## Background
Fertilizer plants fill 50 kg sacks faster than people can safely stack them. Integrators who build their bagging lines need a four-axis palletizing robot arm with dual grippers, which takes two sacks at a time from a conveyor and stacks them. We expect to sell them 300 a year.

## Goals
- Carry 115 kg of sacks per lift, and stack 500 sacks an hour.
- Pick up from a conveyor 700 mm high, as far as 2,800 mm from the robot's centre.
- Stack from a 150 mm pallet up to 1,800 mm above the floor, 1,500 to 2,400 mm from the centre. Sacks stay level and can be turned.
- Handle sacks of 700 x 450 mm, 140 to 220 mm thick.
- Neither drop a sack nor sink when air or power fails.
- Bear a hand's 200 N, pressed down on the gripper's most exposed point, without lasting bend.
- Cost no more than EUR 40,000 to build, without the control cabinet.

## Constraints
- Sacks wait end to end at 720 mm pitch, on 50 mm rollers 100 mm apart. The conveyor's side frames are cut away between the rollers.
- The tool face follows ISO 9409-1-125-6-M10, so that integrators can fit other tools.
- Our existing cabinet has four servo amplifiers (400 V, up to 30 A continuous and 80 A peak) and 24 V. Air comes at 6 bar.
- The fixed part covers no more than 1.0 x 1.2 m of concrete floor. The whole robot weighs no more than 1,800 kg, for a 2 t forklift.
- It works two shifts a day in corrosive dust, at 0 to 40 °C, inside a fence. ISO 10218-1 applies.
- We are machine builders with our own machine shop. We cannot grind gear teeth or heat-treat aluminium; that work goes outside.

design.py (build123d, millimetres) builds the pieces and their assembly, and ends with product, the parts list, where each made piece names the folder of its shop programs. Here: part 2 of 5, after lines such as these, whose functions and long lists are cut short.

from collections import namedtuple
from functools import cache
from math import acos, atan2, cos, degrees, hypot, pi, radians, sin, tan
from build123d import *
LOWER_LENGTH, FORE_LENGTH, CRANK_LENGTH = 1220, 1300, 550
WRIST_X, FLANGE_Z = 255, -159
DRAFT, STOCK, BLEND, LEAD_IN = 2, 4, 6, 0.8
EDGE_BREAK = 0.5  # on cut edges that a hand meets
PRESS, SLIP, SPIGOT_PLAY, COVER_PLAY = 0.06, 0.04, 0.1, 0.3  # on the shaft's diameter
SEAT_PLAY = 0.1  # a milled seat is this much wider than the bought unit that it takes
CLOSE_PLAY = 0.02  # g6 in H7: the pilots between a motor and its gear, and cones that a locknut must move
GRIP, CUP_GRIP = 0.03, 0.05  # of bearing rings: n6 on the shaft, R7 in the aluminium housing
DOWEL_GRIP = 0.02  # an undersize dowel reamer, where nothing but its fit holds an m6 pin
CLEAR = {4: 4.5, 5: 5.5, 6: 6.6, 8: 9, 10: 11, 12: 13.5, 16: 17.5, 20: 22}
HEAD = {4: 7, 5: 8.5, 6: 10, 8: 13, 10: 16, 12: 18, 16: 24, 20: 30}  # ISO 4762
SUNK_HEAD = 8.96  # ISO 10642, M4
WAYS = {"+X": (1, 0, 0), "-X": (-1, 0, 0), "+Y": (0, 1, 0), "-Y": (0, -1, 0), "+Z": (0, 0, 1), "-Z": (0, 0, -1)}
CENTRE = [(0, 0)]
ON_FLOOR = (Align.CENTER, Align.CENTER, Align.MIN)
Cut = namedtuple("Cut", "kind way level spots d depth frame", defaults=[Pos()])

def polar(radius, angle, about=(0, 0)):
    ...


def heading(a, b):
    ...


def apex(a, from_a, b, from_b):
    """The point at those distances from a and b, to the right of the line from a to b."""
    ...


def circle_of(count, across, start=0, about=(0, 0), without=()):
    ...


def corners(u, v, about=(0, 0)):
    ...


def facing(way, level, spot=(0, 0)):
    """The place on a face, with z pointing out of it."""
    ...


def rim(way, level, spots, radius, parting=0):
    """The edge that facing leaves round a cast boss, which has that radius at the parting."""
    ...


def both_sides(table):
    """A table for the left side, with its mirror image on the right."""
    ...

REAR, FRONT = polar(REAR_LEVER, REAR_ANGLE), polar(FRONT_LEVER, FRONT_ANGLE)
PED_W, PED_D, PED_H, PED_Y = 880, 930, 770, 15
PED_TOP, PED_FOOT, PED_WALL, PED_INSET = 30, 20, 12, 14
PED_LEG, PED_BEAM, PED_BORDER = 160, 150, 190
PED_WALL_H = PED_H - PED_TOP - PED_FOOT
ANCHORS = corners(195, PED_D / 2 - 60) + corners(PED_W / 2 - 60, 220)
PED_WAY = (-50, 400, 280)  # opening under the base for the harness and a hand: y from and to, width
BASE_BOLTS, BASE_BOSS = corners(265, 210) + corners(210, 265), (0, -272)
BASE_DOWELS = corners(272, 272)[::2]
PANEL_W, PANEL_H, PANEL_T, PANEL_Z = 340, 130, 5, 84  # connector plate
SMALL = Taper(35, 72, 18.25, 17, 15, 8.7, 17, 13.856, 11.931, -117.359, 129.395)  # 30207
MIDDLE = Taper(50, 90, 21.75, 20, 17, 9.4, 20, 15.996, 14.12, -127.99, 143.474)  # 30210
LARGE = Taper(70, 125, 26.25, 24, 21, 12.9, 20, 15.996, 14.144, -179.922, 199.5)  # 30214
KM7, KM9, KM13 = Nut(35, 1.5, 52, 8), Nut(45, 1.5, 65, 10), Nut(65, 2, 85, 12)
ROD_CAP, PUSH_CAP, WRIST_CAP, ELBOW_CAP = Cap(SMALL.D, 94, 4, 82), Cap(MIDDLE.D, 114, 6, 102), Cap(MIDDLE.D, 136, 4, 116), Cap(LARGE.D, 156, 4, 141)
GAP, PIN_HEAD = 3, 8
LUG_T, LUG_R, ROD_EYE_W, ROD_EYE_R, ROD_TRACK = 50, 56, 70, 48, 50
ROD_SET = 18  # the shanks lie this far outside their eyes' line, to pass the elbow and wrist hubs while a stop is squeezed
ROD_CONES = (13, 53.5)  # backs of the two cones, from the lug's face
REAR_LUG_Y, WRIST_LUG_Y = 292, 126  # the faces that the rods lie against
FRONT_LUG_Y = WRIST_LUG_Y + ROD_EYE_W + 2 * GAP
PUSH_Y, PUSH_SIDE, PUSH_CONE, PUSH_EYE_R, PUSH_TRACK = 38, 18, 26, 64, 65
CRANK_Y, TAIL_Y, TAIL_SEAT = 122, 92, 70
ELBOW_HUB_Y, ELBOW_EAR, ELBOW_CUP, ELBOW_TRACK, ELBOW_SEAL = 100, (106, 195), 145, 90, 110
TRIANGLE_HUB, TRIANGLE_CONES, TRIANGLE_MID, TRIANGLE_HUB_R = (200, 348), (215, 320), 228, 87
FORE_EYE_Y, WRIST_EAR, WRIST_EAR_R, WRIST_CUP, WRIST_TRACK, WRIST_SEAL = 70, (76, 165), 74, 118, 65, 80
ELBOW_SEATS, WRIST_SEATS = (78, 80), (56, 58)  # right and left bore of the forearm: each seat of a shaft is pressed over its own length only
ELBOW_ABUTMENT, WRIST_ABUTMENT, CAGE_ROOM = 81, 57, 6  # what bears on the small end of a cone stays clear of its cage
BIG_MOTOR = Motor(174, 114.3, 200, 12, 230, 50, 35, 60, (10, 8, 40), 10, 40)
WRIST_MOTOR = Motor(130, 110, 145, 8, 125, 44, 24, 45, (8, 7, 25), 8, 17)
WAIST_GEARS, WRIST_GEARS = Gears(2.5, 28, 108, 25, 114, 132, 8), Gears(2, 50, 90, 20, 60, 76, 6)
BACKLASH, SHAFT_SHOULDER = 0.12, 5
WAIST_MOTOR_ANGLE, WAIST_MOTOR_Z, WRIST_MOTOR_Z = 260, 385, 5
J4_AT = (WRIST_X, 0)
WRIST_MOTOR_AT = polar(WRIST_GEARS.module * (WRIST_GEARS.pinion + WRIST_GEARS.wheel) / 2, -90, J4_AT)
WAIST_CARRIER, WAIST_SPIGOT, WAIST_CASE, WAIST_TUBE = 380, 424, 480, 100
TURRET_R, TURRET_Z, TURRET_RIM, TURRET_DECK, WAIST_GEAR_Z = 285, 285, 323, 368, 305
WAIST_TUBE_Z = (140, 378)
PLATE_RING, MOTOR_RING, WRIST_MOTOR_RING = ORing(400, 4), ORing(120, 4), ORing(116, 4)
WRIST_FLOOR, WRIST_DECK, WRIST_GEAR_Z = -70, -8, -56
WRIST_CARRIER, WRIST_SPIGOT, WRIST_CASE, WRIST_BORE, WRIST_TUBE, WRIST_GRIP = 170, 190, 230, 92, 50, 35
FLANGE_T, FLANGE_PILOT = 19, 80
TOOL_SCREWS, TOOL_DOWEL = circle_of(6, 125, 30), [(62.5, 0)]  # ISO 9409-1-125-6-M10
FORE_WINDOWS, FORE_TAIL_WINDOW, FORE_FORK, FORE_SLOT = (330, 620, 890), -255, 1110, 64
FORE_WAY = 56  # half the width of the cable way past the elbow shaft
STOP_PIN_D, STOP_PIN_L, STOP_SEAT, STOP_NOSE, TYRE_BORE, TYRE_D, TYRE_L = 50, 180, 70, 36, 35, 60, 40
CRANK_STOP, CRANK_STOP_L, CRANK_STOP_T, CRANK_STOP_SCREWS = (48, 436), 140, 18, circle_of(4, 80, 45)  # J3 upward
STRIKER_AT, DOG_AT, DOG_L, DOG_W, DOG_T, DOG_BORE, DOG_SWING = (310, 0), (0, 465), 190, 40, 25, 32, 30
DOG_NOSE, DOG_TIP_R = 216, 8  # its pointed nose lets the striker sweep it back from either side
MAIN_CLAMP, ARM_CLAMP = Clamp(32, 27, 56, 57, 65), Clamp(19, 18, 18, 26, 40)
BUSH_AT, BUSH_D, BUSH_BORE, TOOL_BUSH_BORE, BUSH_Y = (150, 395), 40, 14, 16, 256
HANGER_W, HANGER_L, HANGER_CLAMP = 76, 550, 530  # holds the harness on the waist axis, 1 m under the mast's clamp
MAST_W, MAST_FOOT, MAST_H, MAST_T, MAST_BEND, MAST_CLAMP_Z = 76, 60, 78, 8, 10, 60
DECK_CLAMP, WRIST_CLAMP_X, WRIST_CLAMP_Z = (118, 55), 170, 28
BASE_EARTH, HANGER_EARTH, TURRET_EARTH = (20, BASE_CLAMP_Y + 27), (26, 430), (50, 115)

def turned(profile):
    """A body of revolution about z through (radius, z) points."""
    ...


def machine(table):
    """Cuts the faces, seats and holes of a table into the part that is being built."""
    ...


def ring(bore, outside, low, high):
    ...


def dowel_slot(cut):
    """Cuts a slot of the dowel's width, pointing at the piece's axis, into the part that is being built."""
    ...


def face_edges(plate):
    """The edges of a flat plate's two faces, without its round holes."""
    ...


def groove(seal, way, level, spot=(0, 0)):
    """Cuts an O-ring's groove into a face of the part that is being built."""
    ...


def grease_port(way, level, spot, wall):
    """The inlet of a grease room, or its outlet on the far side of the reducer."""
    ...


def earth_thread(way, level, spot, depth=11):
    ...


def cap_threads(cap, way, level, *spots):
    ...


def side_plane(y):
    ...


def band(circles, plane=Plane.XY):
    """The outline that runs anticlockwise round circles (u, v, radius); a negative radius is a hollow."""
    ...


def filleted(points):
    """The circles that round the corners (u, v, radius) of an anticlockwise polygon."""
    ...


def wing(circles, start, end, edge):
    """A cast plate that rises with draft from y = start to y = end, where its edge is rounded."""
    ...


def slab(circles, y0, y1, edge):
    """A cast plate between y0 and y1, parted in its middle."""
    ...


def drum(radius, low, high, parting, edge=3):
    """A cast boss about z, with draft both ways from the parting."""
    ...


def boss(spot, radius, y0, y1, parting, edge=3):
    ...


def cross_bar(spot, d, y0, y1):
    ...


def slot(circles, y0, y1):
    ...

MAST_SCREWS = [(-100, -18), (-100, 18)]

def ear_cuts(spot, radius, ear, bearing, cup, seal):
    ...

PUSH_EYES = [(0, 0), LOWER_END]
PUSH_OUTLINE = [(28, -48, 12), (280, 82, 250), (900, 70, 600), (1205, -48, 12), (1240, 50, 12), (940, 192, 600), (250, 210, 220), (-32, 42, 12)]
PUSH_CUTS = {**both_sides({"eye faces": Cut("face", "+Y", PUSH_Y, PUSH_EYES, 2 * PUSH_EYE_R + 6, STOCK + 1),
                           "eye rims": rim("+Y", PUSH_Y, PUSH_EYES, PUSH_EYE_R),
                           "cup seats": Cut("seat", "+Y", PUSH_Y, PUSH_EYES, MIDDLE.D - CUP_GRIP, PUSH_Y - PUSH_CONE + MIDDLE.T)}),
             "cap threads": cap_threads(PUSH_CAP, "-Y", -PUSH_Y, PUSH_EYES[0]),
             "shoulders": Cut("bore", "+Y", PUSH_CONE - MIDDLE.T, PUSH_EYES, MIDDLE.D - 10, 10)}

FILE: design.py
def push_rod_skin():
    """Bowed backward, so that it passes the shoulder hub at full reach."""
    with BuildPart() as skin:
        add(slab(filleted(PUSH_OUTLINE), -PUSH_SIDE, PUSH_SIDE, 8))
        for spot in PUSH_EYES:
            add(boss(spot, PUSH_EYE_R, -PUSH_Y - STOCK, PUSH_Y + STOCK, 0))
            fillet(skin.edges(Select.NEW), BLEND)
    return skin.part


def make_push_rod():
    with BuildPart() as rod:
        add(push_rod_skin())
        machine(PUSH_CUTS)
    return rod.part


def rod_cuts(length, lug_sides):
    """Hole table of a levelling rod whose eyes have their lugs on those sides."""
    half, eyes = ROD_EYE_W / 2, [(0, 0), (length, 0)]
    near, far = ROD_CONES[0] + SMALL.T - GAP, ROD_EYE_W + GAP - ROD_CONES[1] + SMALL.T
    table = both_sides({"eye faces": Cut("face", "+Y", half, eyes, 2 * ROD_EYE_R + 6, STOCK + 1)})
    for end, spot, lug in zip(("first", "second"), eyes, lug_sides):
        left, right = (near, far) if lug == "+Y" else (far, near)
        table[f"left cup seat, {end} eye"] = Cut("seat", "+Y", half, [spot], SMALL.D - CUP_GRIP, left)
        table[f"right cup seat, {end} eye"] = Cut("seat", "-Y", -half, [spot], SMALL.D - CUP_GRIP, right)
        table[f"shoulder, {end} eye"] = Cut("bore", "+Y", half - left, [spot], SMALL.D - 8, 6)
        table[f"cap threads, {end} eye"] = cap_threads(ROD_CAP, *(("-Y", -half) if lug == "+Y" else ("+Y", half)), spot)
    return table


REAR_ROD_CUTS, UPPER_ROD_CUTS = rod_cuts(LOWER_LENGTH, ("-Y", "-Y")), rod_cuts(FORE_LENGTH, ("+Y", "-Y"))


def rod_skin(length, depth):
    with BuildPart() as skin:
        add(slab([(0, ROD_SET, depth / 2), (length, ROD_SET, depth / 2)], -24, 24, 4))
        for side in (-1, 1):  # flutes leave an I section
            with BuildSketch(Plane(facing("-Y" if side > 0 else "+Y", side * 25, (length / 2, ROD_SET)))):
                SlotOverall(length - 170, depth - 20)
            extrude(amount=15, taper=15, mode=Mode.SUBTRACT)
            fillet(skin.edges(Select.LAST).filter_by_position(Axis.Y, -11, 11), 4)
        for x in (0, length):
            add(boss((x, 0), ROD_EYE_R, -ROD_EYE_W / 2 - STOCK, ROD_EYE_W / 2 + STOCK, 0))
            fillet(skin.edges(Select.NEW), BLEND)
    return skin.part


REAR_ROD_DEPTH, UPPER_ROD_DEPTH = 56, 46


def make_rear_rod():
    with BuildPart() as rod:
        add(rod_skin(LOWER_LENGTH, REAR_ROD_DEPTH))
        machine(REAR_ROD_CUTS)
    return rod.part


def make_upper_rod():
    with BuildPart() as rod:
        add(rod_skin(FORE_LENGTH, UPPER_ROD_DEPTH))
        machine(UPPER_ROD_CUTS)
    return rod.part


TRIANGLE_CUPS = (TRIANGLE_CONES[0] + LARGE.T, TRIANGLE_CONES[1] - LARGE.T)
TRIANGLE_CUTS = {
    "inner hub face": Cut("face", "-Y", TRIANGLE_HUB[0], CENTRE, 190, STOCK + 1),
    "front lug face": Cut("face", "-Y", FRONT_LUG_Y, [FRONT], 2 * LUG_R + 6, STOCK + 1),
    "rear lug back": Cut("face", "-Y", REAR_LUG_Y - LUG_T, [REAR], 70, 40),
    "inner cup seat": Cut("seat", "-Y", TRIANGLE_HUB[0], CENTRE, LARGE.D - CUP_GRIP, TRIANGLE_CUPS[0] - TRIANGLE_HUB[0]),
    "outer hub face": Cut("face", "+Y", TRIANGLE_HUB[1], CENTRE, 190, STOCK + 1),
    "rear lug face": Cut("face", "+Y", REAR_LUG_Y, [REAR], 2 * LUG_R + 6, STOCK + 1),
    "front lug back": Cut("face", "+Y", FRONT_LUG_Y + LUG_T, [FRONT], 2 * LUG_R + 6, STOCK + 1),
    "outer cup seat": Cut("seat", "+Y", TRIANGLE_HUB[1], CENTRE, LARGE.D - CUP_GRIP, TRIANGLE_HUB[1] - TRIANGLE_CUPS[1]),
    "cap threads": cap_threads(ELBOW_CAP, "+Y", TRIANGLE_HUB[1], (0, 0)),
    "rear lug bore": Cut("seat", "+Y", REAR_LUG_Y, [REAR], ROD_TRACK, LUG_T + 1),
    "front lug bore": Cut("seat", "+Y", FRONT_LUG_Y + LUG_T, [FRONT], ROD_TRACK, LUG_T + 1),
    "inner hub rim": rim("-Y", TRIANGLE_HUB[0], CENTRE, TRIANGLE_HUB_R, TRIANGLE_MID),
    "outer hub rim": rim("+Y", TRIANGLE_HUB[1], CENTRE, TRIANGLE_HUB_R, TRIANGLE_MID),
    "inner front rim": rim("-Y", FRONT_LUG_Y, [FRONT], LUG_R, TRIANGLE_MID),
    "outer front rim": rim("+Y", FRONT_LUG_Y + LUG_T, [FRONT], LUG_R, TRIANGLE_MID),
    "rear rim": rim("+Y", REAR_LUG_Y, [REAR], LUG_R, TRIANGLE_MID),
}
TRIANGLE_CORE = 115


def triangle_skin():
    with BuildPart() as skin:
        add(slab([(0, 0, 82), (*FRONT, LUG_R - 8), (*REAR, LUG_R - 8)], TRIANGLE_MID - 20, TRIANGLE_MID + 20, 8))
        for pocket in ([(175, 150, 22), (350, 200, 12), (150, 215, 22)], [(-150, 185, 22), (-110, 245, 22), (-300, 278, 12)]):
            for way, level in (("+Y", TRIANGLE_MID - 21), ("-Y", TRIANGLE_MID + 21)):
                add(wing(pocket, level, level + 13 * WAYS[way][1], 5), mode=Mode.SUBTRACT)
        foot = band([(0, 0, 70), (125, 95, 24), (10, 225, 30), (-115, 130, 24)], side_plane(TRIANGLE_MID + 10))
        crown = band([(0, -5, 58), (40, 25, 24), (3, 42, 30), (-36, 30, 24)], side_plane(TRIANGLE_HUB[1] - 12))
        loft([foot, crown])  # buttress
        add(boss((0, 0), TRIANGLE_HUB_R, TRIANGLE_HUB[0] - STOCK, TRIANGLE_HUB[1] + STOCK, TRIANGLE_MID))
        fillet(skin.edges(Select.NEW), BLEND)
        add(boss(FRONT, LUG_R, FRONT_LUG_Y - STOCK, FRONT_LUG_Y + LUG_T + STOCK, TRIANGLE_MID))
        fillet(skin.edges(Select.NEW), BLEND)
        add(boss(REAR, LUG_R, TRIANGLE_MID - 24, REAR_LUG_Y + STOCK, TRIANGLE_MID))
        fillet(skin.edges(Select.NEW), BLEND)
    return skin.part


def triangle_room():
    """The buttress is hollow from behind."""
    with BuildPart() as room:
        mouth = band([(92, 50, 12), (120, 98, 16), (8, 218, 16), (-112, 128, 16), (-88, 56, 12), (0, 0, -89)], side_plane(TRIANGLE_MID - 30))
        floor = band([(74, 70, 7), (60, 88, 8), (4, 114, 10), (-54, 92, 8), (-68, 76, 7), (0, 0, -92)], side_plane(TRIANGLE_MID + 60))
        loft([mouth, floor])
    return room.part


def make_triangle():
    with BuildPart() as triangle:
        add(triangle_skin())
        add(triangle_room(), mode=Mode.SUBTRACT)
        add(cross_bar((0, 0), TRIANGLE_CORE, TRIANGLE_HUB[0] - 10, TRIANGLE_HUB[1] + 10), mode=Mode.SUBTRACT)
        machine(TRIANGLE_CUTS)
    return triangle.part


# ---- Wrist

WRIST_SCREWS = circle_of(12, 208, without=(9,))  # none under the pinion
WRIST_MID = WRIST_LUG_Y - LUG_T / 2
TETHER, TETHER_ANGLE = 60, 225  # the screw that keeps the rotary union's case from turning
WRIST_CUTS = {
    "reducer face": Cut("face", "-Z", WRIST_FLOOR, [J4_AT], 700, STOCK + 1),
    "gear room": Cut("seat", "-Z", WRIST_FLOOR, [J4_AT], WRIST_SPIGOT + SEAT_PLAY, 42),
    "reducer threads": Cut("tap", "-Z", WRIST_FLOOR, [(WRIST_X + x, y) for x, y in WRIST_SCREWS], 8, 18),
    "motor face": Cut("face", "+Z", WRIST_MOTOR_Z, [WRIST_MOTOR_AT], 190, STOCK + 1),
    "seal face": Cut("face", "+Z", WRIST_DECK, [J4_AT], 84, STOCK),
    "clamp seat": Cut("face", "+Z", WRIST_CLAMP_Z, [(WRIST_CLAMP_X, 0)], 70, STOCK + 1),
    "seal seat": Cut("seat", "+Z", WRIST_DECK, [J4_AT], SMALL.D, 9),
    "tube way": Cut("bore", "+Z", WRIST_DECK - 9, [J4_AT], WRIST_TUBE + 4, 15),
    "motor pilot": Cut("seat", "+Z", WRIST_MOTOR_Z, [WRIST_MOTOR_AT], WRIST_MOTOR.pilot, 65),
    **grease_port("+Z", WRIST_DECK + 2, (WRIST_X + 40, 45), 24),
    "tether thread": Cut("tap", "+Z", WRIST_DECK + 2, [polar(TETHER, TETHER_ANGLE, J4_AT)], 6, 12),
    "zero hole": Cut("ream", "-X", WRIST_X - 118, [(0, -30)], 6, 12),  # a gauge with two pins enters this and the tool flange's at zero
    "motor threads": Cut("tap", "+Z", WRIST_MOTOR_Z, circle_of(4, WRIST_MOTOR.circle, 45, WRIST_MOTOR_AT), 8, 20),
    "clamp threads": Cut("tap", "+Z", WRIST_CLAMP_Z, [(WRIST_CLAMP_X, s * ARM_CLAMP.half) for s in (-1, 1)], 6, 16),
    **ear_cuts((0, 0), WRIST_EAR_R, WRIST_EAR, MIDDLE, WRIST_CUP, WRIST_SEAL),
    **both_sides({"cap threads": cap_threads(WRIST_CAP, "+Y", WRIST_EAR[1], (0, 0)), "ear rim": rim("+Y", WRIST_EAR[1], CENTRE, WRIST_EAR_R, WRIST_MID)}),
    "lug rim": rim("+Y", WRIST_LUG_Y, [FRONT], LUG_R, WRIST_MID),
    "lug face": Cut("face", "+Y", WRIST_LUG_Y, [FRONT], 2 * LUG_R + 6, STOCK + 1),
    "lug bore": Cut("seat", "+Y", WRIST_LUG_Y, [FRONT], ROD_TRACK, LUG_T + 1),
}
BRACE, BRACE_T = Plane((338, 0, -30), x_dir=(0, 1, 0), z_dir=(cos(radians(32)), 0, -sin(radians(32)))), 18


def brace_window():
    with BuildPart() as plug:
        extrude(band([(25, 52, 9), (60, 52, 9), (60, 112, 9)], BRACE), BRACE_T, dir=BRACE.z_dir)
    return plug.part


@cache
def wrist_casting():
    floor = WRIST_FLOOR - STOCK
    with BuildPart() as casting:
        # side frame that carries the levelling lug, with its two windows and three pockets
        add(slab([(0, 0, 64), (345, -44, 22), (*FRONT, LUG_R - 6), (95, 215, -150)], WRIST_MID - 20, WRIST_MID + 20, 6))
        for opening in ([(195, 52, 9), (285, 55, 12), (285, 102, 12)], [(355, 55, 12), (385, 55, 12), (452, 155, 10), (425, 180, 10), (355, 142, 12)]):
            add(slot(opening, WRIST_MID - 30, WRIST_MID + 30), mode=Mode.SUBTRACT)
        for x0, x1 in ((100, 180), (220, 262), (302, 338)):
            add(wing([(x0, -38, 12), (x1, -38, 12), (x1, 14, 12), (x0, 14, 12)], WRIST_MID + 21, WRIST_MID + 7, 5), mode=Mode.SUBTRACT)
        add(slab([(0, 0, 62), (215, -46, 20), (215, -22, 20), (130, 90, -80)], -WRIST_MID - 16, -WRIST_MID + 16, 6))  # right arm
        add(boss((0, 0), WRIST_EAR_R, WRIST_EAR[0], WRIST_EAR[1] + STOCK, WRIST_MID))
        fillet(casting.edges(Select.NEW), BLEND)
        add(boss((0, 0), WRIST_EAR_R, -WRIST_EAR[1] - STOCK, -WRIST_EAR[0], -WRIST_MID))
        fillet(casting.edges(Select.NEW), BLEND)
        add(boss(FRONT, LUG_R, WRIST_LUG_Y - LUG_T - 2, WRIST_LUG_Y + STOCK, WRIST_MID))
        fillet(casting.edges(Select.NEW), BLEND)
        with Locations(J4_AT):
            add(drum(119, floor, WRIST_DECK + 2, floor, 8))  # gear case
            fillet(casting.edges(Select.NEW), BLEND / 2)
        with BuildSketch(Plane.XY.offset(floor)), Locations(WRIST_MOTOR_AT):
            RectangleRounded(WRIST_MOTOR.square + 6, WRIST_MOTOR.square + 6, 18)
        extrude(amount=WRIST_MOTOR_Z + STOCK - floor, taper=DRAFT)
        extrude(band([(-25, 0, 10), (85, 0, 10), (85, 215, 10)], BRACE), BRACE_T, dir=BRACE.z_dir)  # front brace
        add(brace_window(), mode=Mode.SUBTRACT)
        with BuildSketch(Plane.XY.offset(WRIST_DECK - 6)), Locations((WRIST_CLAMP_X, 0)):
            RectangleRounded(30, 60, 10)
        extrude(amount=WRIST_CLAMP_Z + STOCK - WRIST_DECK + 6, taper=DRAFT)
        fillet(casting.edges(Select.NEW), 4)
        add(cross_bar(FRONT, 70, 60, WRIST_LUG_Y - LUG_T), mode=Mode.SUBTRACT)  # room for the pin's head
        with Locations(J4_AT):
            add(drum(WRIST_SPIGOT / 2 - 5, floor - 1, WRIST_FLOOR + 38, floor - 1), mode=Mode.SUBTRACT)
        with Locations(WRIST_MOTOR_AT):
            add(drum(WRIST_MOTOR.pilot / 2 - 5, WRIST_MOTOR_Z - 61, WRIST_MOTOR_Z + 10, WRIST_MOTOR_Z + 10), mode=Mode.SUBTRACT)
    return casting.part


def make_wrist():
    with BuildPart() as wrist:
        add(wrist_casting())
        machine(WRIST_CUTS)
        groove(WRIST_MOTOR_RING, "+Z", WRIST_MOTOR_Z, WRIST_MOTOR_AT)
    return wrist.part


# ---- Pedestal: cut plates, welded; the base is shimmed on it to 0.2

PED_TOP_CUTS = {"base threads": Cut("tap", "+Z", PED_TOP, [(x, y - PED_Y) for x, y in BASE_BOLTS], 20, PED_TOP + 5),
                "dowel holes": Cut("ream", "+Z", PED_TOP, [(x, y - PED_Y) for x, y in BASE_DOWELS], 16, 22)}
HANGER_CUTS = {"clamp threads": Cut("tap", "+Z", PED_WALL, circle_of(2, 2 * MAIN_CLAMP.half, about=(0, HANGER_CLAMP)), 6, PED_WALL + 2),
               **earth_thread("+Z", PED_WALL, HANGER_EARTH, PED_WALL + 2)}
PED_FRONT_W, PED_SIDE_W = PED_W - 2 * PED_INSET, PED_D - 2 * (PED_INSET + PED_WALL)


def flat(width, height, radius, holes=(), openings=()):
    """A plate's outline with round holes (spots, d) and openings (spot, width, height, radius)."""
    with BuildSketch() as sketch:
        RectangleRounded(width, height, radius)
        for spots, d in holes:
            with Locations(*spots):
                Circle(d / 2, mode=Mode.SUBTRACT)
        for spot, *size in openings:
            with Locations(spot):
                RectangleRounded(*size, mode=Mode.SUBTRACT)
    return sketch.sketch


def pedestal_top_flat():
    front, back, width = PED_WAY
    return flat(PED_W, PED_D, 10, openings=[((0, (front + back) / 2 - PED_Y), width, back - front, 40)])


def make_pedestal_top():
    with BuildPart() as plate:
        extrude(pedestal_top_flat(), PED_TOP)
        chamfer(face_edges(plate), EDGE_BREAK)
        machine(PED_TOP_CUTS)
    return plate.part


def make_cable_hanger():
    with BuildPart() as hanger:
        Box(HANGER_W, HANGER_L, PED_WALL, align=(Align.CENTER, Align.MIN, Align.MIN))
        machine(HANGER_CUTS)
    return hanger.part


def pedestal_foot_flat():
    return flat(PED_W, PED_D, 10, [(ANCHORS, 24)], [((0, 0), PED_W - 2 * PED_BORDER, PED_D - 2 * PED_BORDER, 60)])


def make_pedestal_foot():
    with BuildPart() as plate:
        extrude(pedestal_foot_flat(), PED_FOOT)
        chamfer(face_edges(plate), EDGE_BREAK)
    return plate.part


def arch_flat(width):
    with BuildSketch() as sketch:
        Rectangle(width, PED_WALL_H, align=(Align.CENTER, Align.MIN))
        RectangleRounded(width - 2 * PED_LEG, 2 * (PED_WALL_H - PED_BEAM), 60, mode=Mode.SUBTRACT)
    return sketch.sketch


def arch(width):
    with BuildPart() as plate:
        extrude(arch_flat(width), PED_WALL)
        chamfer(face_edges(plate), EDGE_BREAK)
    return plate.part


def make_pedestal_front():
    return arch(PED_FRONT_W)


def make_pedestal_side():
    return arch(PED_SIDE_W)


# ---- Sheet pieces for the cables

POWER_AT, SIGNAL_AT, AIR_AT, BATTERY_AT, EARTH_AT = [(x, -6) for x in (-76, 14, -132, 112, -31)]
SOCKET_SCREWS, SOCKET_FOOT = corners(16, 51.5), 5.5  # bulkhead housings of size 16 B, with their gasket
BATTERY_SCREWS, EARTH_WASHER = [(0, -38), (0, 38)], 1
EARTH_BAR, EARTH_BAR_SCREWS = (24, 84, 10), [(0, -35), (0, 35)]
EARTH_TERMINALS = [(x, y) for x in (-6, 6) for y in (-22, -11, 0, 11, 22)]
PANEL_CUTS = {"socket threads": Cut("tap", "+Z", PANEL_T, [(x + u, y + v) for x, y in (POWER_AT, SIGNAL_AT) for u, v in SOCKET_SCREWS], 4, PANEL_T + 2),
              "battery threads": Cut("tap", "+Z", PANEL_T, [(BATTERY_AT[0] + u, BATTERY_AT[1] + v) for u, v in BATTERY_SCREWS], 5, PANEL_T + 2),
              "earth bar threads": Cut("tap", "+Z", PANEL_T, [(EARTH_AT[0] + u, EARTH_AT[1] + v) for u, v in EARTH_BAR_SCREWS], 6, PANEL_T + 2)}
MAST_CUTS = {"foot holes": Cut("drill", "+Z", MAST_T, MAST_SCREWS, CLEAR[8], MAST_T + 1),
             "clamp threads": Cut("tap", "+X", -MAIN_CLAMP.high, [(s * MAIN_CLAMP.half, MAST_CLAMP_Z) for s in (-1, 1)], 6, MAST_T + 2)}


def connector_plate_flat():
    holes = [(corners(PANEL_W / 2 - 10, PANEL_H / 2 - 20), CLEAR[6]), ([AIR_AT], 16.5), ([BATTERY_AT], 14)]
    return flat(PANEL_W, PANEL_H, 5, holes, [(spot, 36, 86, 3) for spot in (POWER_AT, SIGNAL_AT)])


def make_connector_plate():
    with BuildPart() as plate:
        extrude(connector_plate_flat(), PANEL_T)
        machine(PANEL_CUTS)
    return plate.part


def make_cable_mast():
    x = -MAIN_CLAMP.high
    with BuildPart() as mast:
        with BuildSketch(Plane.XZ) as section:
            Polygon((x - MAST_FOOT, 0), (x, 0), (x, MAST_H), (x - MAST_T, MAST_H), (x - MAST_T, MAST_T), (x - MAST_FOOT, MAST_T), align=None)
            fillet(section.vertices().sort_by_distance((x - MAST_T, MAST_T))[0], MAST_BEND)
            fillet(section.vertices().sort_by_distance((x, 0))[0], MAST_BEND + MAST_T)
        extrude(amount=MAST_W / 2, both=True)
        machine(MAST_CUTS)
    return mast.part


# ---- Turned pieces of the pivots but for the caps
# On pins the locknut sets the preload. On shafts it clamps cones and spacers against the shaft's own shoulders; the spacers are faced to suit.
# All bearings are packed for life.

def threaded_end(seat, nut, back):
    """From a bearing seat over the relief to the end of the locknut's thread."""
    thread, root, end = nut.d / 2, nut.d / 2 - nut.pitch, back + nut.high + 3
    return [(seat / 2, back - 5), (seat / 2 - 1, back - 4), (root, back - 4), (root, back), (thread, back), (thread, end - nut.pitch), (root, end), (0, end)]


def step_down(z, large, small, lead=0.5):
    """A shoulder at z, with a lead-in on the larger diameter."""
    return [(large / 2, z - 3 * lead), (large / 2 - lead, z), (small / 2, z)]


def headed(track, under_head):
    head = track / 2 + 7
    return [(0, under_head - PIN_HEAD), (head - 1, under_head - PIN_HEAD), (head, under_head - PIN_HEAD + 1), (head, under_head), ((track + PRESS) / 2, under_head)]


def cone_seats(bearing, shoulder, nut, back):
    """The first cone is pressed against the shoulder; what follows it slides."""
    tight, free, end = bearing.d + GRIP, max(bearing.d - CLOSE_PLAY, nut.d), shoulder + bearing.B
    return threaded_end(tight, nut, back) if end >= back else [(tight / 2, end), (free / 2, end + 1), *threaded_end(free, nut, back)]


def headed_pin(track, under_head, shoulder, bearing, nut, back):
    return [*headed(track, under_head), *step_down(shoulder, track + PRESS, bearing.d + GRIP), *cone_seats(bearing, shoulder, nut, back)]


def pivot_shaft(bearing, nut, seats, hub, slot_half, track, abutment, right, left):
    """Drawn in from the left until its collar meets the forearm."""
    small, large, shoulder = seats[0] + PRESS, seats[1] + PRESS, right - bearing.B
    right_end = [*step_down(-hub, track, large), *step_down(-slot_half, large, small, 0.3), *step_down(hub, small, bearing.d + GRIP), *threaded_end(bearing.d + GRIP, nut, right)]
    return [*[(r, -z) for r, z in reversed(right_end)], *step_down(shoulder - CAGE_ROOM, track, abutment), *step_down(shoulder, abutment, bearing.d + GRIP),
            *cone_seats(bearing, shoulder, nut, left)]


def stop_nose(length):
    return [*step_down(length - TYRE_L, STOP_PIN_D - 2, STOP_NOSE), *step_down(length, STOP_NOSE, 0, 1)]


def spacer(bearing, track, abutment, length):
    bore = bearing.d / 2 + 0.1
    return [(bore, 0), (track / 2 - 0.6, 0), (track / 2, 2), *step_down(length - CAGE_ROOM, track, abutment), (abutment / 2, length), (bore, length)]


def sleeve(bore, outside, length, edge=0.6):
    a, b = bore / 2, outside / 2
    return [(a + edge, 0), (b - edge, 0), (b, edge), (b, length - edge), (b - edge, length), (a + edge, length), (a, length - edge), (a, edge)]


def cap_profile(cap):
    r, rim, thick = (cap.bore - COVER_PLAY) / 2, cap.outside / 2, cap.thick
    return [(0, thick - 3), (r - 4, thick - 3), (r - 4, -6), (r - 0.6, -6), (r, -4.5), (r, 0), (rim, 0), (rim, thick - 1), (rim - 1, thick), (0, thick)]


ELBOW_CONE, WRIST_CONE = ELBOW_CUP + LARGE.T, WRIST_CUP + MIDDLE.T
ADAPTER_H, ADAPTER_SCREWS = 95, circle_of(6, 170, 30)
FLANGE_SCREWS = circle_of(6, 146, 13)
ADAPTER_DOWELS = circle_of(2, 170)
WRIST_TUBE_Z = (FLANGE_Z + 11, WRIST_DECK + 24)
PROFILES = {
    "rod_pin": headed_pin(ROD_TRACK, -LUG_T, ROD_CONES[0], SMALL, KM7, ROD_CONES[1]),
    "crank_pin": headed_pin(PUSH_TRACK, -CRANK_Y, -PUSH_CONE, MIDDLE, KM9, PUSH_CONE),
    # no anvil reaches into the forearm's fork, so both cones slide on the tail pin, and the locknut draws them against its shoulder
    "tail_pin": [*headed(PUSH_TRACK, -TAIL_SEAT), *step_down(-PUSH_CONE, PUSH_TRACK + PRESS, MIDDLE.d - CLOSE_PLAY), *threaded_end(MIDDLE.d - CLOSE_PLAY, KM9, TAIL_SEAT + 1)],
    "tail_sleeve": sleeve(MIDDLE.d + 0.1, PUSH_TRACK - SLIP, TAIL_SEAT + 1 - PUSH_CONE),
    "elbow_shaft": pivot_shaft(LARGE, KM13, ELBOW_SEATS, ELBOW_HUB_Y, FORE_WAY, ELBOW_TRACK, ELBOW_ABUTMENT, ELBOW_CONE, TRIANGLE_CONES[1]),
    "elbow_spacer": spacer(LARGE, ELBOW_TRACK, ELBOW_ABUTMENT, ELBOW_CONE - LARGE.B - ELBOW_HUB_Y),
    "triangle_collar": sleeve(LARGE.d + 0.2, ELBOW_TRACK, TRIANGLE_CONES[0] - ELBOW_CONE),
    "triangle_spacer": sleeve(LARGE.d + 0.2, ELBOW_ABUTMENT, TRIANGLE_CONES[1] - TRIANGLE_CONES[0] - 2 * LARGE.B),
    "wrist_shaft": pivot_shaft(MIDDLE, KM9, WRIST_SEATS, FORE_EYE_Y, FORE_SLOT / 2, WRIST_TRACK, WRIST_ABUTMENT, WRIST_CONE, WRIST_CONE),
    "wrist_spacer": spacer(MIDDLE, WRIST_TRACK, WRIST_ABUTMENT, WRIST_CONE - MIDDLE.B - FORE_EYE_Y),
    "stop_pin": [*headed(STOP_PIN_D, 0), *step_down(STOP_SEAT + 2, STOP_PIN_D + PRESS, STOP_PIN_D - 2), *stop_nose(STOP_PIN_L)],
    "crank_stop": [(0, 0), (54, 0), (55, 1), *step_down(CRANK_STOP_T, 110, STOP_PIN_D + 6), (STOP_PIN_D / 2 - 1, CRANK_STOP_T + 8), *stop_nose(CRANK_STOP_L)],
    "dog_pivot": [(10.5, 0), (DOG_BORE / 2 - 0.8, 0), (DOG_BORE / 2 - 0.2, 0.6), (DOG_BORE / 2 - 0.2, DOG_T + 1), (22, DOG_T + 1), (22, DOG_T + 5), (21, DOG_T + 6), (10.5, DOG_T + 6)],
    "rod_cap": cap_profile(ROD_CAP),
    "push_cap": cap_profile(PUSH_CAP),
    "wrist_cap": cap_profile(WRIST_CAP),
    "elbow_cap": cap_profile(ELBOW_CAP),
    "waist_tube": sleeve(WAIST_TUBE - 10, WAIST_TUBE + 0.08, WAIST_TUBE_Z[1] - WAIST_TUBE_Z[0], 1.5),
    "wrist_tube": sleeve(WRIST_TUBE - 8, WRIST_TUBE + PRESS, WRIST_TUBE_Z[1] - WRIST_TUBE_Z[0], 1.2),
    "tool_flange": [(WRIST_TUBE / 2, 11), (WRIST_TUBE / 2 - 2, 11), (WRIST_TUBE / 2 - 2, 8),
                    (FLANGE_PILOT / 2, 8), (FLANGE_PILOT / 2, 1), (FLANGE_PILOT / 2 + 1, 0), (WRIST_CARRIER / 2 - 1, 0), (WRIST_CARRIER / 2, 1),
                    (WRIST_CARRIER / 2, FLANGE_T), ((WRIST_BORE - SPIGOT_PLAY) / 2, FLANGE_T), ((WRIST_BORE - SPIGOT_PLAY) / 2, FLANGE_T + 9), (WRIST_BORE / 2 - 1, FLANGE_T + 10),
                    (WRIST_TUBE / 2 + 1, FLANGE_T + 10), (WRIST_TUBE / 2, FLANGE_T + 9)],
    "tool_adapter": [(27, -ADAPTER_H), (99, -ADAPTER_H), (100, 1 - ADAPTER_H), (100, 22 - ADAPTER_H), (80, 42 - ADAPTER_H), (80, -1), (79, 0), ((FLANGE_PILOT - 2 * SPIGOT_PLAY) / 2, 0),
                     ((FLANGE_PILOT - 2 * SPIGOT_PLAY) / 2, 5), (FLANGE_PILOT / 2 - 1, 6), (26, 6), (25, 5), (25, 2 - ADAPTER_H)],
}


def make_rod_pin():
    return turned(PROFILES["rod_pin"])


def make_crank_pin():
    return turned(PROFILES["crank_pin"])


def make_tail_pin():
    return turned(PROFILES["tail_pin"])


def make_tail_sleeve():
    return turned(PROFILES["tail_sleeve"])


def make_elbow_shaft():
    return turned(PROFILES["elbow_shaft"])


def make_elbow_spacer():
    return turned(PROFILES["elbow_spacer"])


def make_triangle_collar():
    return turned(PROFILES["triangle_collar"])


def make_triangle_spacer():
    return turned(PROFILES["triangle_spacer"])


def make_wrist_shaft():
    return turned(PROFILES["wrist_shaft"])


def make_wrist_spacer():
    return turned(PROFILES["wrist_spacer"])


def make_stop_pin():
    return turned(PROFILES["stop_pin"])


CRANK_STOP_CUTS = {"screw holes": Cut("drill", "+Z", CRANK_STOP_T, CRANK_STOP_SCREWS, CLEAR[12], CRANK_STOP_T + 1)}


def make_crank_stop():
    with BuildPart() as post:
        add(turned(PROFILES["crank_stop"]))
        machine(CRANK_STOP_CUTS)
    return post.part


def make_dog_pivot():
    return turned(PROFILES["dog_pivot"])


def make_stop_dog():
    with BuildPart() as dog:
        with BuildSketch() as outline:
            flank = (0, -DOG_L, DOG_W / 2)
            add(band([(0, 0, DOG_W / 2), flank, (0, -DOG_NOSE, DOG_TIP_R), flank]))
            Circle(DOG_BORE)
            fillet(outline.vertices().filter_by_position(Axis.Y, -DOG_BORE, -1), 20)
            Circle(DOG_BORE / 2, mode=Mode.SUBTRACT)
        extrude(amount=DOG_T)
    return dog.part


def cap_cuts(cap):
    return {"screw holes": Cut("sunk", "+Z", cap.thick, circle_of(3, cap.circle), CLEAR[4], cap.thick + 1)}


def bearing_cap(cap):
    with BuildPart() as cover:
        add(turned(cap_profile(cap)))
        machine(cap_cuts(cap))
    return cover.part


def make_rod_cap():
    return bearing_cap(ROD_CAP)


def make_push_cap():
    return bearing_cap(PUSH_CAP)


def make_wrist_cap():
    return bearing_cap(WRIST_CAP)


def make_elbow_cap():
    return bearing_cap(ELBOW_CAP)


def make_waist_tube():
    return turned(PROFILES["waist_tube"])


WRIST_TUBE_CUTS = {"set screw thread": Cut("tap", "+X", WRIST_TUBE / 2, [(0, WRIST_TUBE_Z[1] - WRIST_TUBE_Z[0] - 9)], 5, 6)}


def make_wrist_tube():
    with BuildPart() as tube:
        add(turned(PROFILES["wrist_tube"]))
        machine(WRIST_TUBE_CUTS)
    return tube.part


TOOL_FLANGE_CUTS = {
    "screw heads": Cut("bore", "-Z", 0, FLANGE_SCREWS, 17, 10.5),
    "screw holes": Cut("drill", "-Z", 10.5, FLANGE_SCREWS, CLEAR[10], FLANGE_T - 9),
    "tool threads": Cut("tap", "-Z", 0, TOOL_SCREWS, 10, FLANGE_T + 3),
    "dowel hole": Cut("ream", "-Z", 0, TOOL_DOWEL, 10, 10),
    "zero hole": Cut("ream", "-X", -WRIST_CARRIER / 2, [(0, FLANGE_T / 2)], 6, 12),
}
TOOL_ADAPTER_CUTS = {
    "dowel hole": Cut("ream", "+Z", 0, TOOL_DOWEL, 10, 12),
    "screw heads": Cut("bore", "-Z", -ADAPTER_H, TOOL_SCREWS, 22, ADAPTER_H - 25),
    "screw holes": Cut("drill", "-Z", -25, TOOL_SCREWS, CLEAR[10], 26),
    "plate threads": Cut("tap", "-Z", -ADAPTER_H, ADAPTER_SCREWS, 10, 23),
    "plate dowel holes": Cut("ream", "-Z", -ADAPTER_H, ADAPTER_DOWELS, 10, 16),
}


def make_tool_flange():
    with BuildPart() as flange:
        add(turned(PROFILES["tool_flange"]))
        machine(TOOL_FLANGE_CUTS)
    return flange.part


def make_tool_adapter():
    with BuildPart() as adapter:
        add(turned(PROFILES["tool_adapter"]))
        machine(TOOL_ADAPTER_CUTS)
    return adapter.part


# ---- Spur stages of waist and wrist

def tooth_gaps(module, teeth, z):
    """The gaps of an involute wheel, 20 degrees, with a tooth on +x."""
    pitch = module * teeth / 2
    base, root, top = pitch * cos(radians(20)), pitch - 1.25 * module, pitch + 1.2 * module

    def half_gap(r):
        roll = acos(min(base / r, 1))
        return degrees((pi * module / 2 + BACKLASH) / (2 * pitch) + tan(roll) - roll - tan(radians(20)) + radians(20))

    radii = [max(base, root) + (top - max(base, root)) * k / 4 for k in range(5)]
    with BuildSketch() as gap:
        with BuildLine():
            for side in (-1, 1):
                Spline(*[polar(r, side * half_gap(r)) for r in radii])
                if base > root:
                    Line(polar(root, side * half_gap(base)), polar(base, side * half_gap(base)))
            for r in (root, top):
                Line(polar(r, -half_gap(r)), polar(r, half_gap(r)))
        make_face()
    with BuildSketch(Plane.XY.offset(z)) as gaps, PolarLocations(0, teeth, 180 / teeth):
        add(gap.sketch)
    return gaps.sketch


def wheel_cuts(gears):
    return {"screw holes": Cut("drill", "+Z", gears.face, circle_of(6, gears.circle), CLEAR[gears.screw], gears.face + 1)}


def pinion_blank(gears, motor, length):
    """z = 0 is the motor's flange; the end washer and screw lie in a recess under the teeth."""
    tip, hub, bore, recess = gears.module * (gears.pinion + 2) / 2, motor.shaft / 2 + 11, motor.shaft / 2, motor.shaft / 2 + 5
    floor, teeth = -motor.reach - 1, gears.face + 2 - length
    return [(bore, floor), (recess, floor), (recess, -length), (tip, -length), (tip, teeth), (hub, teeth), (hub, -SHAFT_SHOULDER - 1),
            (hub - 1, -SHAFT_SHOULDER), (bore + 0.6, -SHAFT_SHOULDER), (bore, -SHAFT_SHOULDER - 0.6)]


PINION_REACH = {"waist": WAIST_MOTOR_Z - WAIST_GEAR_Z + 1, "wrist": WRIST_MOTOR_Z - WRIST_GEAR_Z + 1}
STAGES = {"waist": (WAIST_GEARS, BIG_MOTOR), "wrist": (WRIST_GEARS, WRIST_MOTOR)}
for stage, (stage_gears, stage_motor) in STAGES.items():
    PROFILES[f"{stage}_gear"] = sleeve(stage_gears.bore, stage_gears.module * (stage_gears.wheel + 2), stage_gears.face)
    PROFILES[f"{stage}_pinion"] = pinion_blank(stage_gears, stage_motor, PINION_REACH[stage])
KEYWAY = 3.3  # depth in the hub, DIN 6885


def centre_gear(stage):
    gears = STAGES[stage][0]
    with BuildPart() as wheel:
        add(turned(PROFILES[f"{stage}_gear"]))
        machine(wheel_cuts(gears))
        extrude(tooth_gaps(gears.module, gears.wheel, 0), gears.face, dir=WAYS["+Z"], mode=Mode.SUBTRACT)
    return wheel.part

def pinion(stage):
    gears, motor = STAGES[stage]
    with BuildPart() as wheel:
        add(turned(PROFILES[f"{stage}_pinion"]))
        Box(motor.shaft / 2 + KEYWAY, motor.key[0], motor.reach + 2, align=(Align.MIN, Align.CENTER, Align.MAX), mode=Mode.SUBTRACT)
        extrude(tooth_gaps(gears.module, gears.pinion, -PINION_REACH[stage]), gears.face + 2, dir=WAYS["+Z"], mode=Mode.SUBTRACT)
    return wheel.part


def make_waist_gear():
    return centre_gear("waist")


def make_wrist_gear():
    return centre_gear("wrist")


def make_waist_pinion():
    return pinion("waist")


def make_wrist_pinion():
    return pinion("wrist")


# ---- Twin gripper. Its frame runs along y; z = 0 of a gripper is the top of its cross beams
# Each cylinder pulls the knee of a toggle 3.8 past centre, where its piston bottoms: a sack cannot open the fork, with air or without.
# The hardest swing, 250 N m on a fork, puts 5.7 kN through rocker and links and 130 MPa into the shaft.
# The press holds a 50 kg sack endwise to about 1 g (400 N, friction 0.4); loaded moves are programmed within that.

PLATE_W, PLATE_L, TOOL_PLATE_T = 260, 420, 15
BAR, SLOT_W, SLOT_LIP, SLOT_DEEP, NUT_NECK = 45, 10, 4, 13, 3.3  # 45 series profile, slot 10
RAIL_L, RAIL_X, BEAM_L, BEAM_Y, GRIPPER_Y = 980, 105, 790, 107.5, 360
RAIL_SCREWS = corners(RAIL_X, 185) + corners(RAIL_X, 70)
BOX_Y, BOX_SCREWS = 178, [(-35, 165), (35, 165)]
BRIDGE_W, BRIDGE_T, BRIDGE_SCREWS, RAM_SCREWS, VALVE_SCREWS = 100, 10, corners(30, BEAM_Y), corners(15, 46), [(-42, 0), (42, 0)]
PIVOT_X, RISER, PILLOW_H, PILLOW_BOLTS, PILLOW_FOOT = 185, (112, 30, 52), 32, [(-45, 0), (45, 0)], 10
PIVOT_Z = -BAR - RISER[2] - PILLOW_H
FORK_SHAFT_D, FORK_SHAFT_L, FORK_HEX, FORK_HEX_L = 25, 360, 27, 190  # bright hexagon to EN 10278, h11: never over size
LEVER_HEX = FORK_HEX + 0.1  # the set screw takes up the play
TRUNNION_X, TRUNNION_D, TRUNNION_Y, BLOCK = 365, 16, 38, (60, 92, 25)
BLOCK_SCREWS = [(-18, BEAM_Y), (18, BEAM_Y)]
PIVOT, TRUNNION = (PIVOT_X, PIVOT_Z), (TRUNNION_X, -BAR - BLOCK[2] / 2)
STROKE, ROD_REACH, CLEVIS_PIN, CLEVIS_W = 50, 204, 16, 32
LEVER, LEVER_ANGLE, LEVER_T, ROCKER, ROCKER_T, LINK, LINK_T = 55, -20, 20, 95, 15, 84, 10  # the toggle
ROCKER_AT, ROCKER_PIN_D, ROCKER_PIN_SEAT = (175, 20), 22, 20
ROCKER_PIN_L, LINK_Y = 2 * (BEAM_Y + ROCKER_PIN_SEAT) - RISER[1] - 0.2, (CLEVIS_W + LINK_T + 1) / 2
LEVER_END, KNEE = polar(LEVER, LEVER_ANGLE), apex(ROCKER_AT, ROCKER, TRUNNION, ROD_REACH)
LINK_END = apex(PIVOT, LEVER, KNEE, LINK)
SWING = heading(PIVOT, LINK_END) - LEVER_ANGLE
SWING_ARM_Y, SWING_ARM_T, CROSS_PIN, FORK_HUB_R = 165, 15, 8, 27
TINE_X, TINE_BAR_Z, TINE_BAR, TINE_BAR_L = 80, -155, 25, 640
TINES, TINE_PITCH, TINE_D, TINE_SCREW_Z, TINE_DROP, TINE_REACH, TINE_BEND = 7, 100, 14, -9, 162, 195, 30  # of bright-drawn rod
TINE_SPOTS = [(0, (k - (TINES - 1) / 2) * TINE_PITCH) for k in range(TINES)]
RAM_L, RAM_FACE, RAM_STROKE = 163, -185, 125
PAD_W, PAD_L, PAD_H, PAD_T = 85, 440, 22, 3

RAIL_CUTS = {"screw heads": Cut("bore", "+Z", BAR, [(0, a * GRIPPER_Y + b * BEAM_Y) for a in (-1, 1) for b in (-1, 1)], 14, 14)}
RAIL_CUTS["screw holes"] = Cut("drill", "+Z", BAR - 14, RAIL_CUTS["screw heads"].spots, CLEAR[8], BAR - 13)
BEAM_CUTS = {"screw heads": Cut("bore", "+Z", BAR, [(0, s * (TRUNNION_X + u)) for s in (-1, 1) for u, _ in BLOCK_SCREWS], 14, 14),
             "pillow holes": Cut("drill", "+Z", BAR - SLOT_DEEP, [(0, s * (PIVOT_X + u)) for s in (-1, 1) for u, _ in PILLOW_BOLTS], 8.2, BAR - SLOT_DEEP)}
BEAM_CUTS["screw holes"] = Cut("drill", "+Z", BAR - 14, BEAM_CUTS["screw heads"].spots, 8.2, BAR - 13)  # close holes place the blocks along the beam
ROCKER_BLOCK_CUTS = {"threads": Cut("tap", "+Z", ROCKER_AT[1], PILLOW_BOLTS, 8, 2 * ROCKER_AT[1] + 3),
                     "pin seat": Cut("ream", "-Y", -RISER[1] / 2, [(ROCKER_AT[0] - PIVOT_X, 0)], ROCKER_PIN_D, ROCKER_PIN_SEAT)}
RISER_CUTS = {"screw holes": Cut("drill", "+Z", RISER[2], PILLOW_BOLTS, CLEAR[8], RISER[2] + 1)}
BLOCK_CUTS = {"threads": Cut("tap", "+Z", BLOCK[2] / 2, BLOCK_SCREWS, 8, BLOCK[2] + 3),
              "bush seat": Cut("ream", "-Y", TRUNNION_Y, CENTRE, TRUNNION_D + 2, 20)}
TINE_BAR_CUTS = {"tine holes": Cut("drill", "-Z", -TINE_BAR, TINE_SPOTS, TINE_D + 0.1, TINE_BAR + 1),
                 "tine screw holes": Cut("drill", "+X", TINE_BAR / 2, [(y, TINE_SCREW_Z) for _, y in TINE_SPOTS], CLEAR[6], TINE_BAR / 2),
                 "arm screw holes": Cut("drill", "-Z", -TINE_BAR, [(0, -SWING_ARM_Y), (0, SWING_ARM_Y)], CLEAR[8], TINE_BAR + 1)}
FORK_SHAFT_CUTS = {"arm pin holes": Cut("drill", "+Z", FORK_SHAFT_D / 2, [(0, -SWING_ARM_Y), (0, SWING_ARM_Y)], CROSS_PIN, FORK_SHAFT_D + 1)}
SWING_ARM_CUTS = {"shaft bore": Cut("ream", "-Y", -SWING_ARM_T / 2, CENTRE, FORK_SHAFT_D, SWING_ARM_T + 2),
                  "pin hole": Cut("drill", "+Z", FORK_HUB_R, CENTRE, CROSS_PIN, 80),
                  "bar thread": Cut("tap", "-Z", TINE_BAR_Z, [(TINE_X, 0)], 8, 23)}
LEVER_CUTS = {"bush seat": Cut("ream", "-Y", -LEVER_T / 2, [LEVER_END], CLEVIS_PIN + 2, LEVER_T + 2),
              "set screw thread": Cut("tap", "-X", -FORK_HUB_R, CENTRE, 5, FORK_HUB_R - FORK_HEX / 2 + 2)}
ROCKER_CUTS = {"knee bush seat": Cut("ream", "-Y", -ROCKER_T / 2, [(ROCKER, 0)], CLEVIS_PIN + 2, ROCKER_T + 2),
               "pivot bush seat": Cut("ream", "-Y", -ROCKER_T / 2, CENTRE, ROCKER_PIN_D + 3, ROCKER_T + 2)}
LINK_CUTS = {"knee bush seat": Cut("ream", "-Y", -LINK_T / 2, CENTRE, CLEVIS_PIN + 2, LINK_T + 2),
             "pin seat": Cut("ream", "-Y", -LINK_T / 2, [(LINK, 0)], CLEVIS_PIN - DOWEL_GRIP, LINK_T + 2)}
TINE_CUTS = {"cross thread": Cut("tap", "+X", TINE_D / 2, [(0, TINE_SCREW_Z)], 6, TINE_D + 2)}  # its screw holds the tine up and keeps it from turning
BRIDGE_CUTS = {"valve threads": Cut("tap", "+Z", BRIDGE_T, VALVE_SCREWS, 6, BRIDGE_T + 2)}
TOOL_PLATE_CUTS = {"adapter holes": Cut("drill", "+Z", TOOL_PLATE_T, ADAPTER_SCREWS, CLEAR[10], TOOL_PLATE_T + 1),
                   "rail holes": Cut("drill", "+Z", TOOL_PLATE_T, RAIL_SCREWS, CLEAR[8], TOOL_PLATE_T + 1),
                   "dowel hole": Cut("ream", "+Z", TOOL_PLATE_T, ADAPTER_DOWELS[:1], 10, TOOL_PLATE_T + 2),
                   "box holes": Cut("drill", "+Z", TOOL_PLATE_T, BOX_SCREWS, CLEAR[6], TOOL_PLATE_T + 1)}
TOOL_PLATE_SLOT = TOOL_PLATE_CUTS["dowel hole"]._replace(kind="slot", spots=ADAPTER_DOWELS[1:], depth=TOOL_PLATE_T + 0.5)


def tool_plate_flat():
    return flat(PLATE_W, PLATE_L, 10, [(CENTRE, BUSH_D)])


def make_tool_plate():
    with BuildPart() as plate:
        extrude(tool_plate_flat(), TOOL_PLATE_T)
        chamfer(face_edges(plate), EDGE_BREAK)
        machine(TOOL_PLATE_CUTS)
        dowel_slot(TOOL_PLATE_SLOT)
    return plate.part


def bar_section():
    """Outline and voids of the slotted profile."""
    h, mouth = BAR / 2, SLOT_W / 2
    half = [(h, 1.5 - h), (h, -mouth), (h - SLOT_LIP, -mouth), (h - SLOT_LIP, -10.5), (h - 8.5, -10.5), (h - SLOT_DEEP, -6)]
    quarter = half + [(u, -v) for u, v in reversed(half)]
    outline = [(u * c - v * s, u * s + v * c) for c, s in ((1, 0), (0, 1), (-1, 0), (0, -1)) for u, v in quarter]
    return outline, [corners(3.25, 3.25, spot) for spot in corners(16.5, 16.5)] + [circle_of(12, 10)]


def slotted_bar(length):
    outline, voids = bar_section()
    with BuildPart() as bar:
        with BuildSketch(Plane.XZ), Locations((0, BAR / 2)):
            Polygon(*outline, align=None)
            for void in voids:
                Polygon(*void, align=None, mode=Mode.SUBTRACT)
        extrude(amount=length / 2, both=True)
    return bar.part


def make_rail():
    with BuildPart() as rail:
        add(slotted_bar(RAIL_L))
        machine(RAIL_CUTS)
    return rail.part


def make_cross_beam():
    with BuildPart() as beam:
        add(slotted_bar(BEAM_L))
        machine(BEAM_CUTS)
    return beam.part


def make_rocker_block():
    with BuildPart() as block:
        Box(*RISER[:2], 2 * ROCKER_AT[1])
        machine(ROCKER_BLOCK_CUTS)
    return block.part


def make_riser():
    with BuildPart() as riser:
        Box(*RISER, align=ON_FLOOR)
        machine(RISER_CUTS)
    return riser.part


def make_trunnion_block():
    with BuildPart() as block:
        with Locations((0, TRUNNION_Y + BLOCK[1] / 2)):
            Box(*BLOCK)
        machine(BLOCK_CUTS)
    return block.part


def chamfered_bar(d, length):
    return [(0, -length / 2), (d / 2 - 1, -length / 2), (d / 2, 1 - length / 2), (d / 2, length / 2 - 1), (d / 2 - 1, length / 2), (0, length / 2)]


def make_rocker_pin():
    return turned(chamfered_bar(ROCKER_PIN_D - SLIP, ROCKER_PIN_L))


def make_fork_shaft():
    with BuildPart() as shaft:
        add(facing("+Y", 0) * turned(chamfered_bar(FORK_SHAFT_D - CLOSE_PLAY, FORK_SHAFT_L)))
        with BuildSketch(Plane.XZ):
            RegularPolygon((FORK_HEX - SLIP) / 2, 6, major_radius=False, rotation=30)
        extrude(amount=FORK_HEX_L / 2, both=True)
        machine(FORK_SHAFT_CUTS)
    return shaft.part


def swing_arm_flat():
    with BuildSketch() as sketch:
        add(band([(0, 0, FORK_HUB_R), (TINE_X - 72.5, -106, -60), (TINE_X, TINE_BAR_Z - 10, TINE_BAR / 2), (TINE_X - 53.5, -80, 72)]))
        with Locations((TINE_X, TINE_BAR_Z - 20)):
            Rectangle(60, 40, mode=Mode.SUBTRACT)
    return sketch.sketch


def make_swing_arm():
    with BuildPart() as arm:
        extrude(Plane.XZ * swing_arm_flat(), SWING_ARM_T / 2, both=True)
        machine(SWING_ARM_CUTS)
    return arm.part


def lever_flat():
    return band([(0, 0, FORK_HUB_R), (*LEVER_END, 16)])


def make_fork_lever():
    with BuildPart() as lever:
        with BuildSketch(Plane.XZ):
            add(lever_flat())
            RegularPolygon(LEVER_HEX / 2, 6, major_radius=False, rotation=30, mode=Mode.SUBTRACT)
        extrude(amount=LEVER_T / 2, both=True)
        machine(LEVER_CUTS)
    return lever.part


def rocker_flat():
    return band([(0, 0, 20), (ROCKER, 0, 15)])


def make_rocker():
    with BuildPart() as rocker:
        extrude(Plane.XZ * rocker_flat(), ROCKER_T / 2, both=True)
        machine(ROCKER_CUTS)
    return rocker.part


def link_flat():
    return band([(0, 0, 15), (LINK, 0, 15)])


def make_toggle_link():
    with BuildPart() as strap:
        extrude(Plane.XZ * link_flat(), LINK_T / 2, both=True)
        machine(LINK_CUTS)
    return strap.part


def make_tine_bar():
    with BuildPart() as bar:
        with Locations((0, 0, -TINE_BAR / 2)):
            Box(TINE_BAR, TINE_BAR_L, TINE_BAR)
        machine(TINE_BAR_CUTS)
    return bar.part


def make_tine():
    with BuildPart() as tine:
        with BuildLine(Plane.XZ):
            FilletPolyline((0, 0), (0, -TINE_DROP), (-TINE_REACH, -TINE_DROP), radius=TINE_BEND)
        with BuildSketch():
            Circle(TINE_D / 2)
        sweep()
        chamfer(tine.faces().filter_by(GeomType.PLANE).edges(), 1)
        machine(TINE_CUTS)
    return tine.part


def bridge_flat():
    return flat(BRIDGE_W, 2 * BEAM_Y + BAR, 5, [(BRIDGE_SCREWS + RAM_SCREWS, CLEAR[8])])


def make_bridge():
    with BuildPart() as bridge:
        extrude(bridge_flat(), BRIDGE_T)
        machine(BRIDGE_CUTS)
    return bridge.part


def make_press_plate():
    with BuildPart() as plate:
        with BuildSketch(Plane.XZ):
            with Locations((0, PAD_H)):
                RectangleRounded(PAD_W, 2 * PAD_H, 2 * PAD_T + 1)
                RectangleRounded(PAD_W - 2 * PAD_T, 2 * (PAD_H - PAD_T), PAD_T + 1, mode=Mode.SUBTRACT)
            Rectangle(PAD_W, 2 * PAD_H, mode=Mode.INTERSECT)
        extrude(amount=PAD_L / 2, both=True)
        with Locations(*RAM_SCREWS):
            Hole(CLEAR[8] / 2)
    return plate.part


# ---- Bought parts

@cache
def make_screw(d, length):
    with BuildPart() as screw:
        add(turned([(0, -length), (d / 2 - 0.6, -length), (d / 2, 0.6 - length), (d / 2, 0), (HEAD[d] / 2, 0), (HEAD[d] / 2, 0.9 * d), (HEAD[d] / 2 - 0.1 * d, d), (0, d)]))
        with BuildSketch(Plane.XY.offset(d)):
            RegularPolygon({4: 3, 5: 4, 6: 5, 8: 6, 10: 8, 12: 10, 16: 14, 20: 17}[d] / 2, 6, major_radius=False)
        extrude(amount=-0.55 * d, mode=Mode.SUBTRACT)
    return screw.part


def make_cap_screw():
    with BuildPart() as screw:
        add(turned([(0, -12), (1.6, -12), (2, -11.6), (2, 2 - SUNK_HEAD / 2), (SUNK_HEAD / 2, 0), (0, 0)]))
        with BuildSketch():
            RegularPolygon(1.25, 6, major_radius=False)
        extrude(amount=-1.5, mode=Mode.SUBTRACT)
    return screw.part


def make_anchor():
    with BuildPart() as anchor:  # stud, washer and nut as one piece, without the 170 mm that are bonded into the floor
        add([ring(0, 20, -PED_FOOT, 30), ring(0, 37, 0, 3)])
        with BuildSketch(Plane.XY.offset(3)):
            RegularPolygon(15, 6, major_radius=False)
        extrude(amount=18)
    return anchor.part


def make_locknut(nut):
    with BuildPart() as body:
        add(turned([(nut.d / 2, 0), (nut.across / 2 - 3, 0), (nut.across / 2, 2), (nut.across / 2, nut.high), (nut.d / 2, nut.high)]))
        with PolarLocations(nut.across / 2, 4):
            Box(5, 6, nut.high, align=ON_FLOOR, mode=Mode.SUBTRACT)
    return body.part


def make_cup(b):
    slope = tan(radians(b.angle))
    return turned([(0.04 - b.apex * slope, 0), (b.D / 2 - 1, 0), (b.D / 2, 1), (b.D / 2, b.C), (0.04 + (b.C - b.apex) * slope, b.C)])


@cache
def make_cone(b):
    """The inner ring with its set of rollers."""
    outer, inner = tan(radians(b.angle)), tan(radians(2 * b.lean - b.angle))
    low, high = b.T - 0.85 * b.B, b.T - 0.25 * b.B
    front, back = (low - b.apex) * inner + 0.12 * b.roller, (high - b.apex) * inner + 0.35 * b.roller
    return turned([(b.d / 2, b.T - b.B), (front, b.T - b.B), (front, low), ((low - b.apex) * outer, low), ((high - b.apex) * outer, high),
                   (back, high), (back, b.T), (b.d / 2 + 1, b.T), (b.d / 2, b.T - 1)])


def make_seal(shaft, outside, width):
    """DIN 3760 lip seal, its back on z = 0."""
    r, rim = shaft / 2, outside / 2
    return turned([(r + 1.5, 0), (rim - 0.6, 0), (rim, 0.8), (rim, width), (rim - 2.4, width), (rim - 2.4, 0.3 * width), (r + 3, 0.3 * width),
                   (r + 3, 0.9 * width), (r + 1.5, 0.9 * width), (r, 0.72 * width), (r, 0.66 * width), (r + 1.5, 0.3 * width)])


def make_o_ring(seal):
    with BuildPart() as body:
        Torus((seal.bore + seal.cord) / 2, seal.cord / 2)
    return body.part
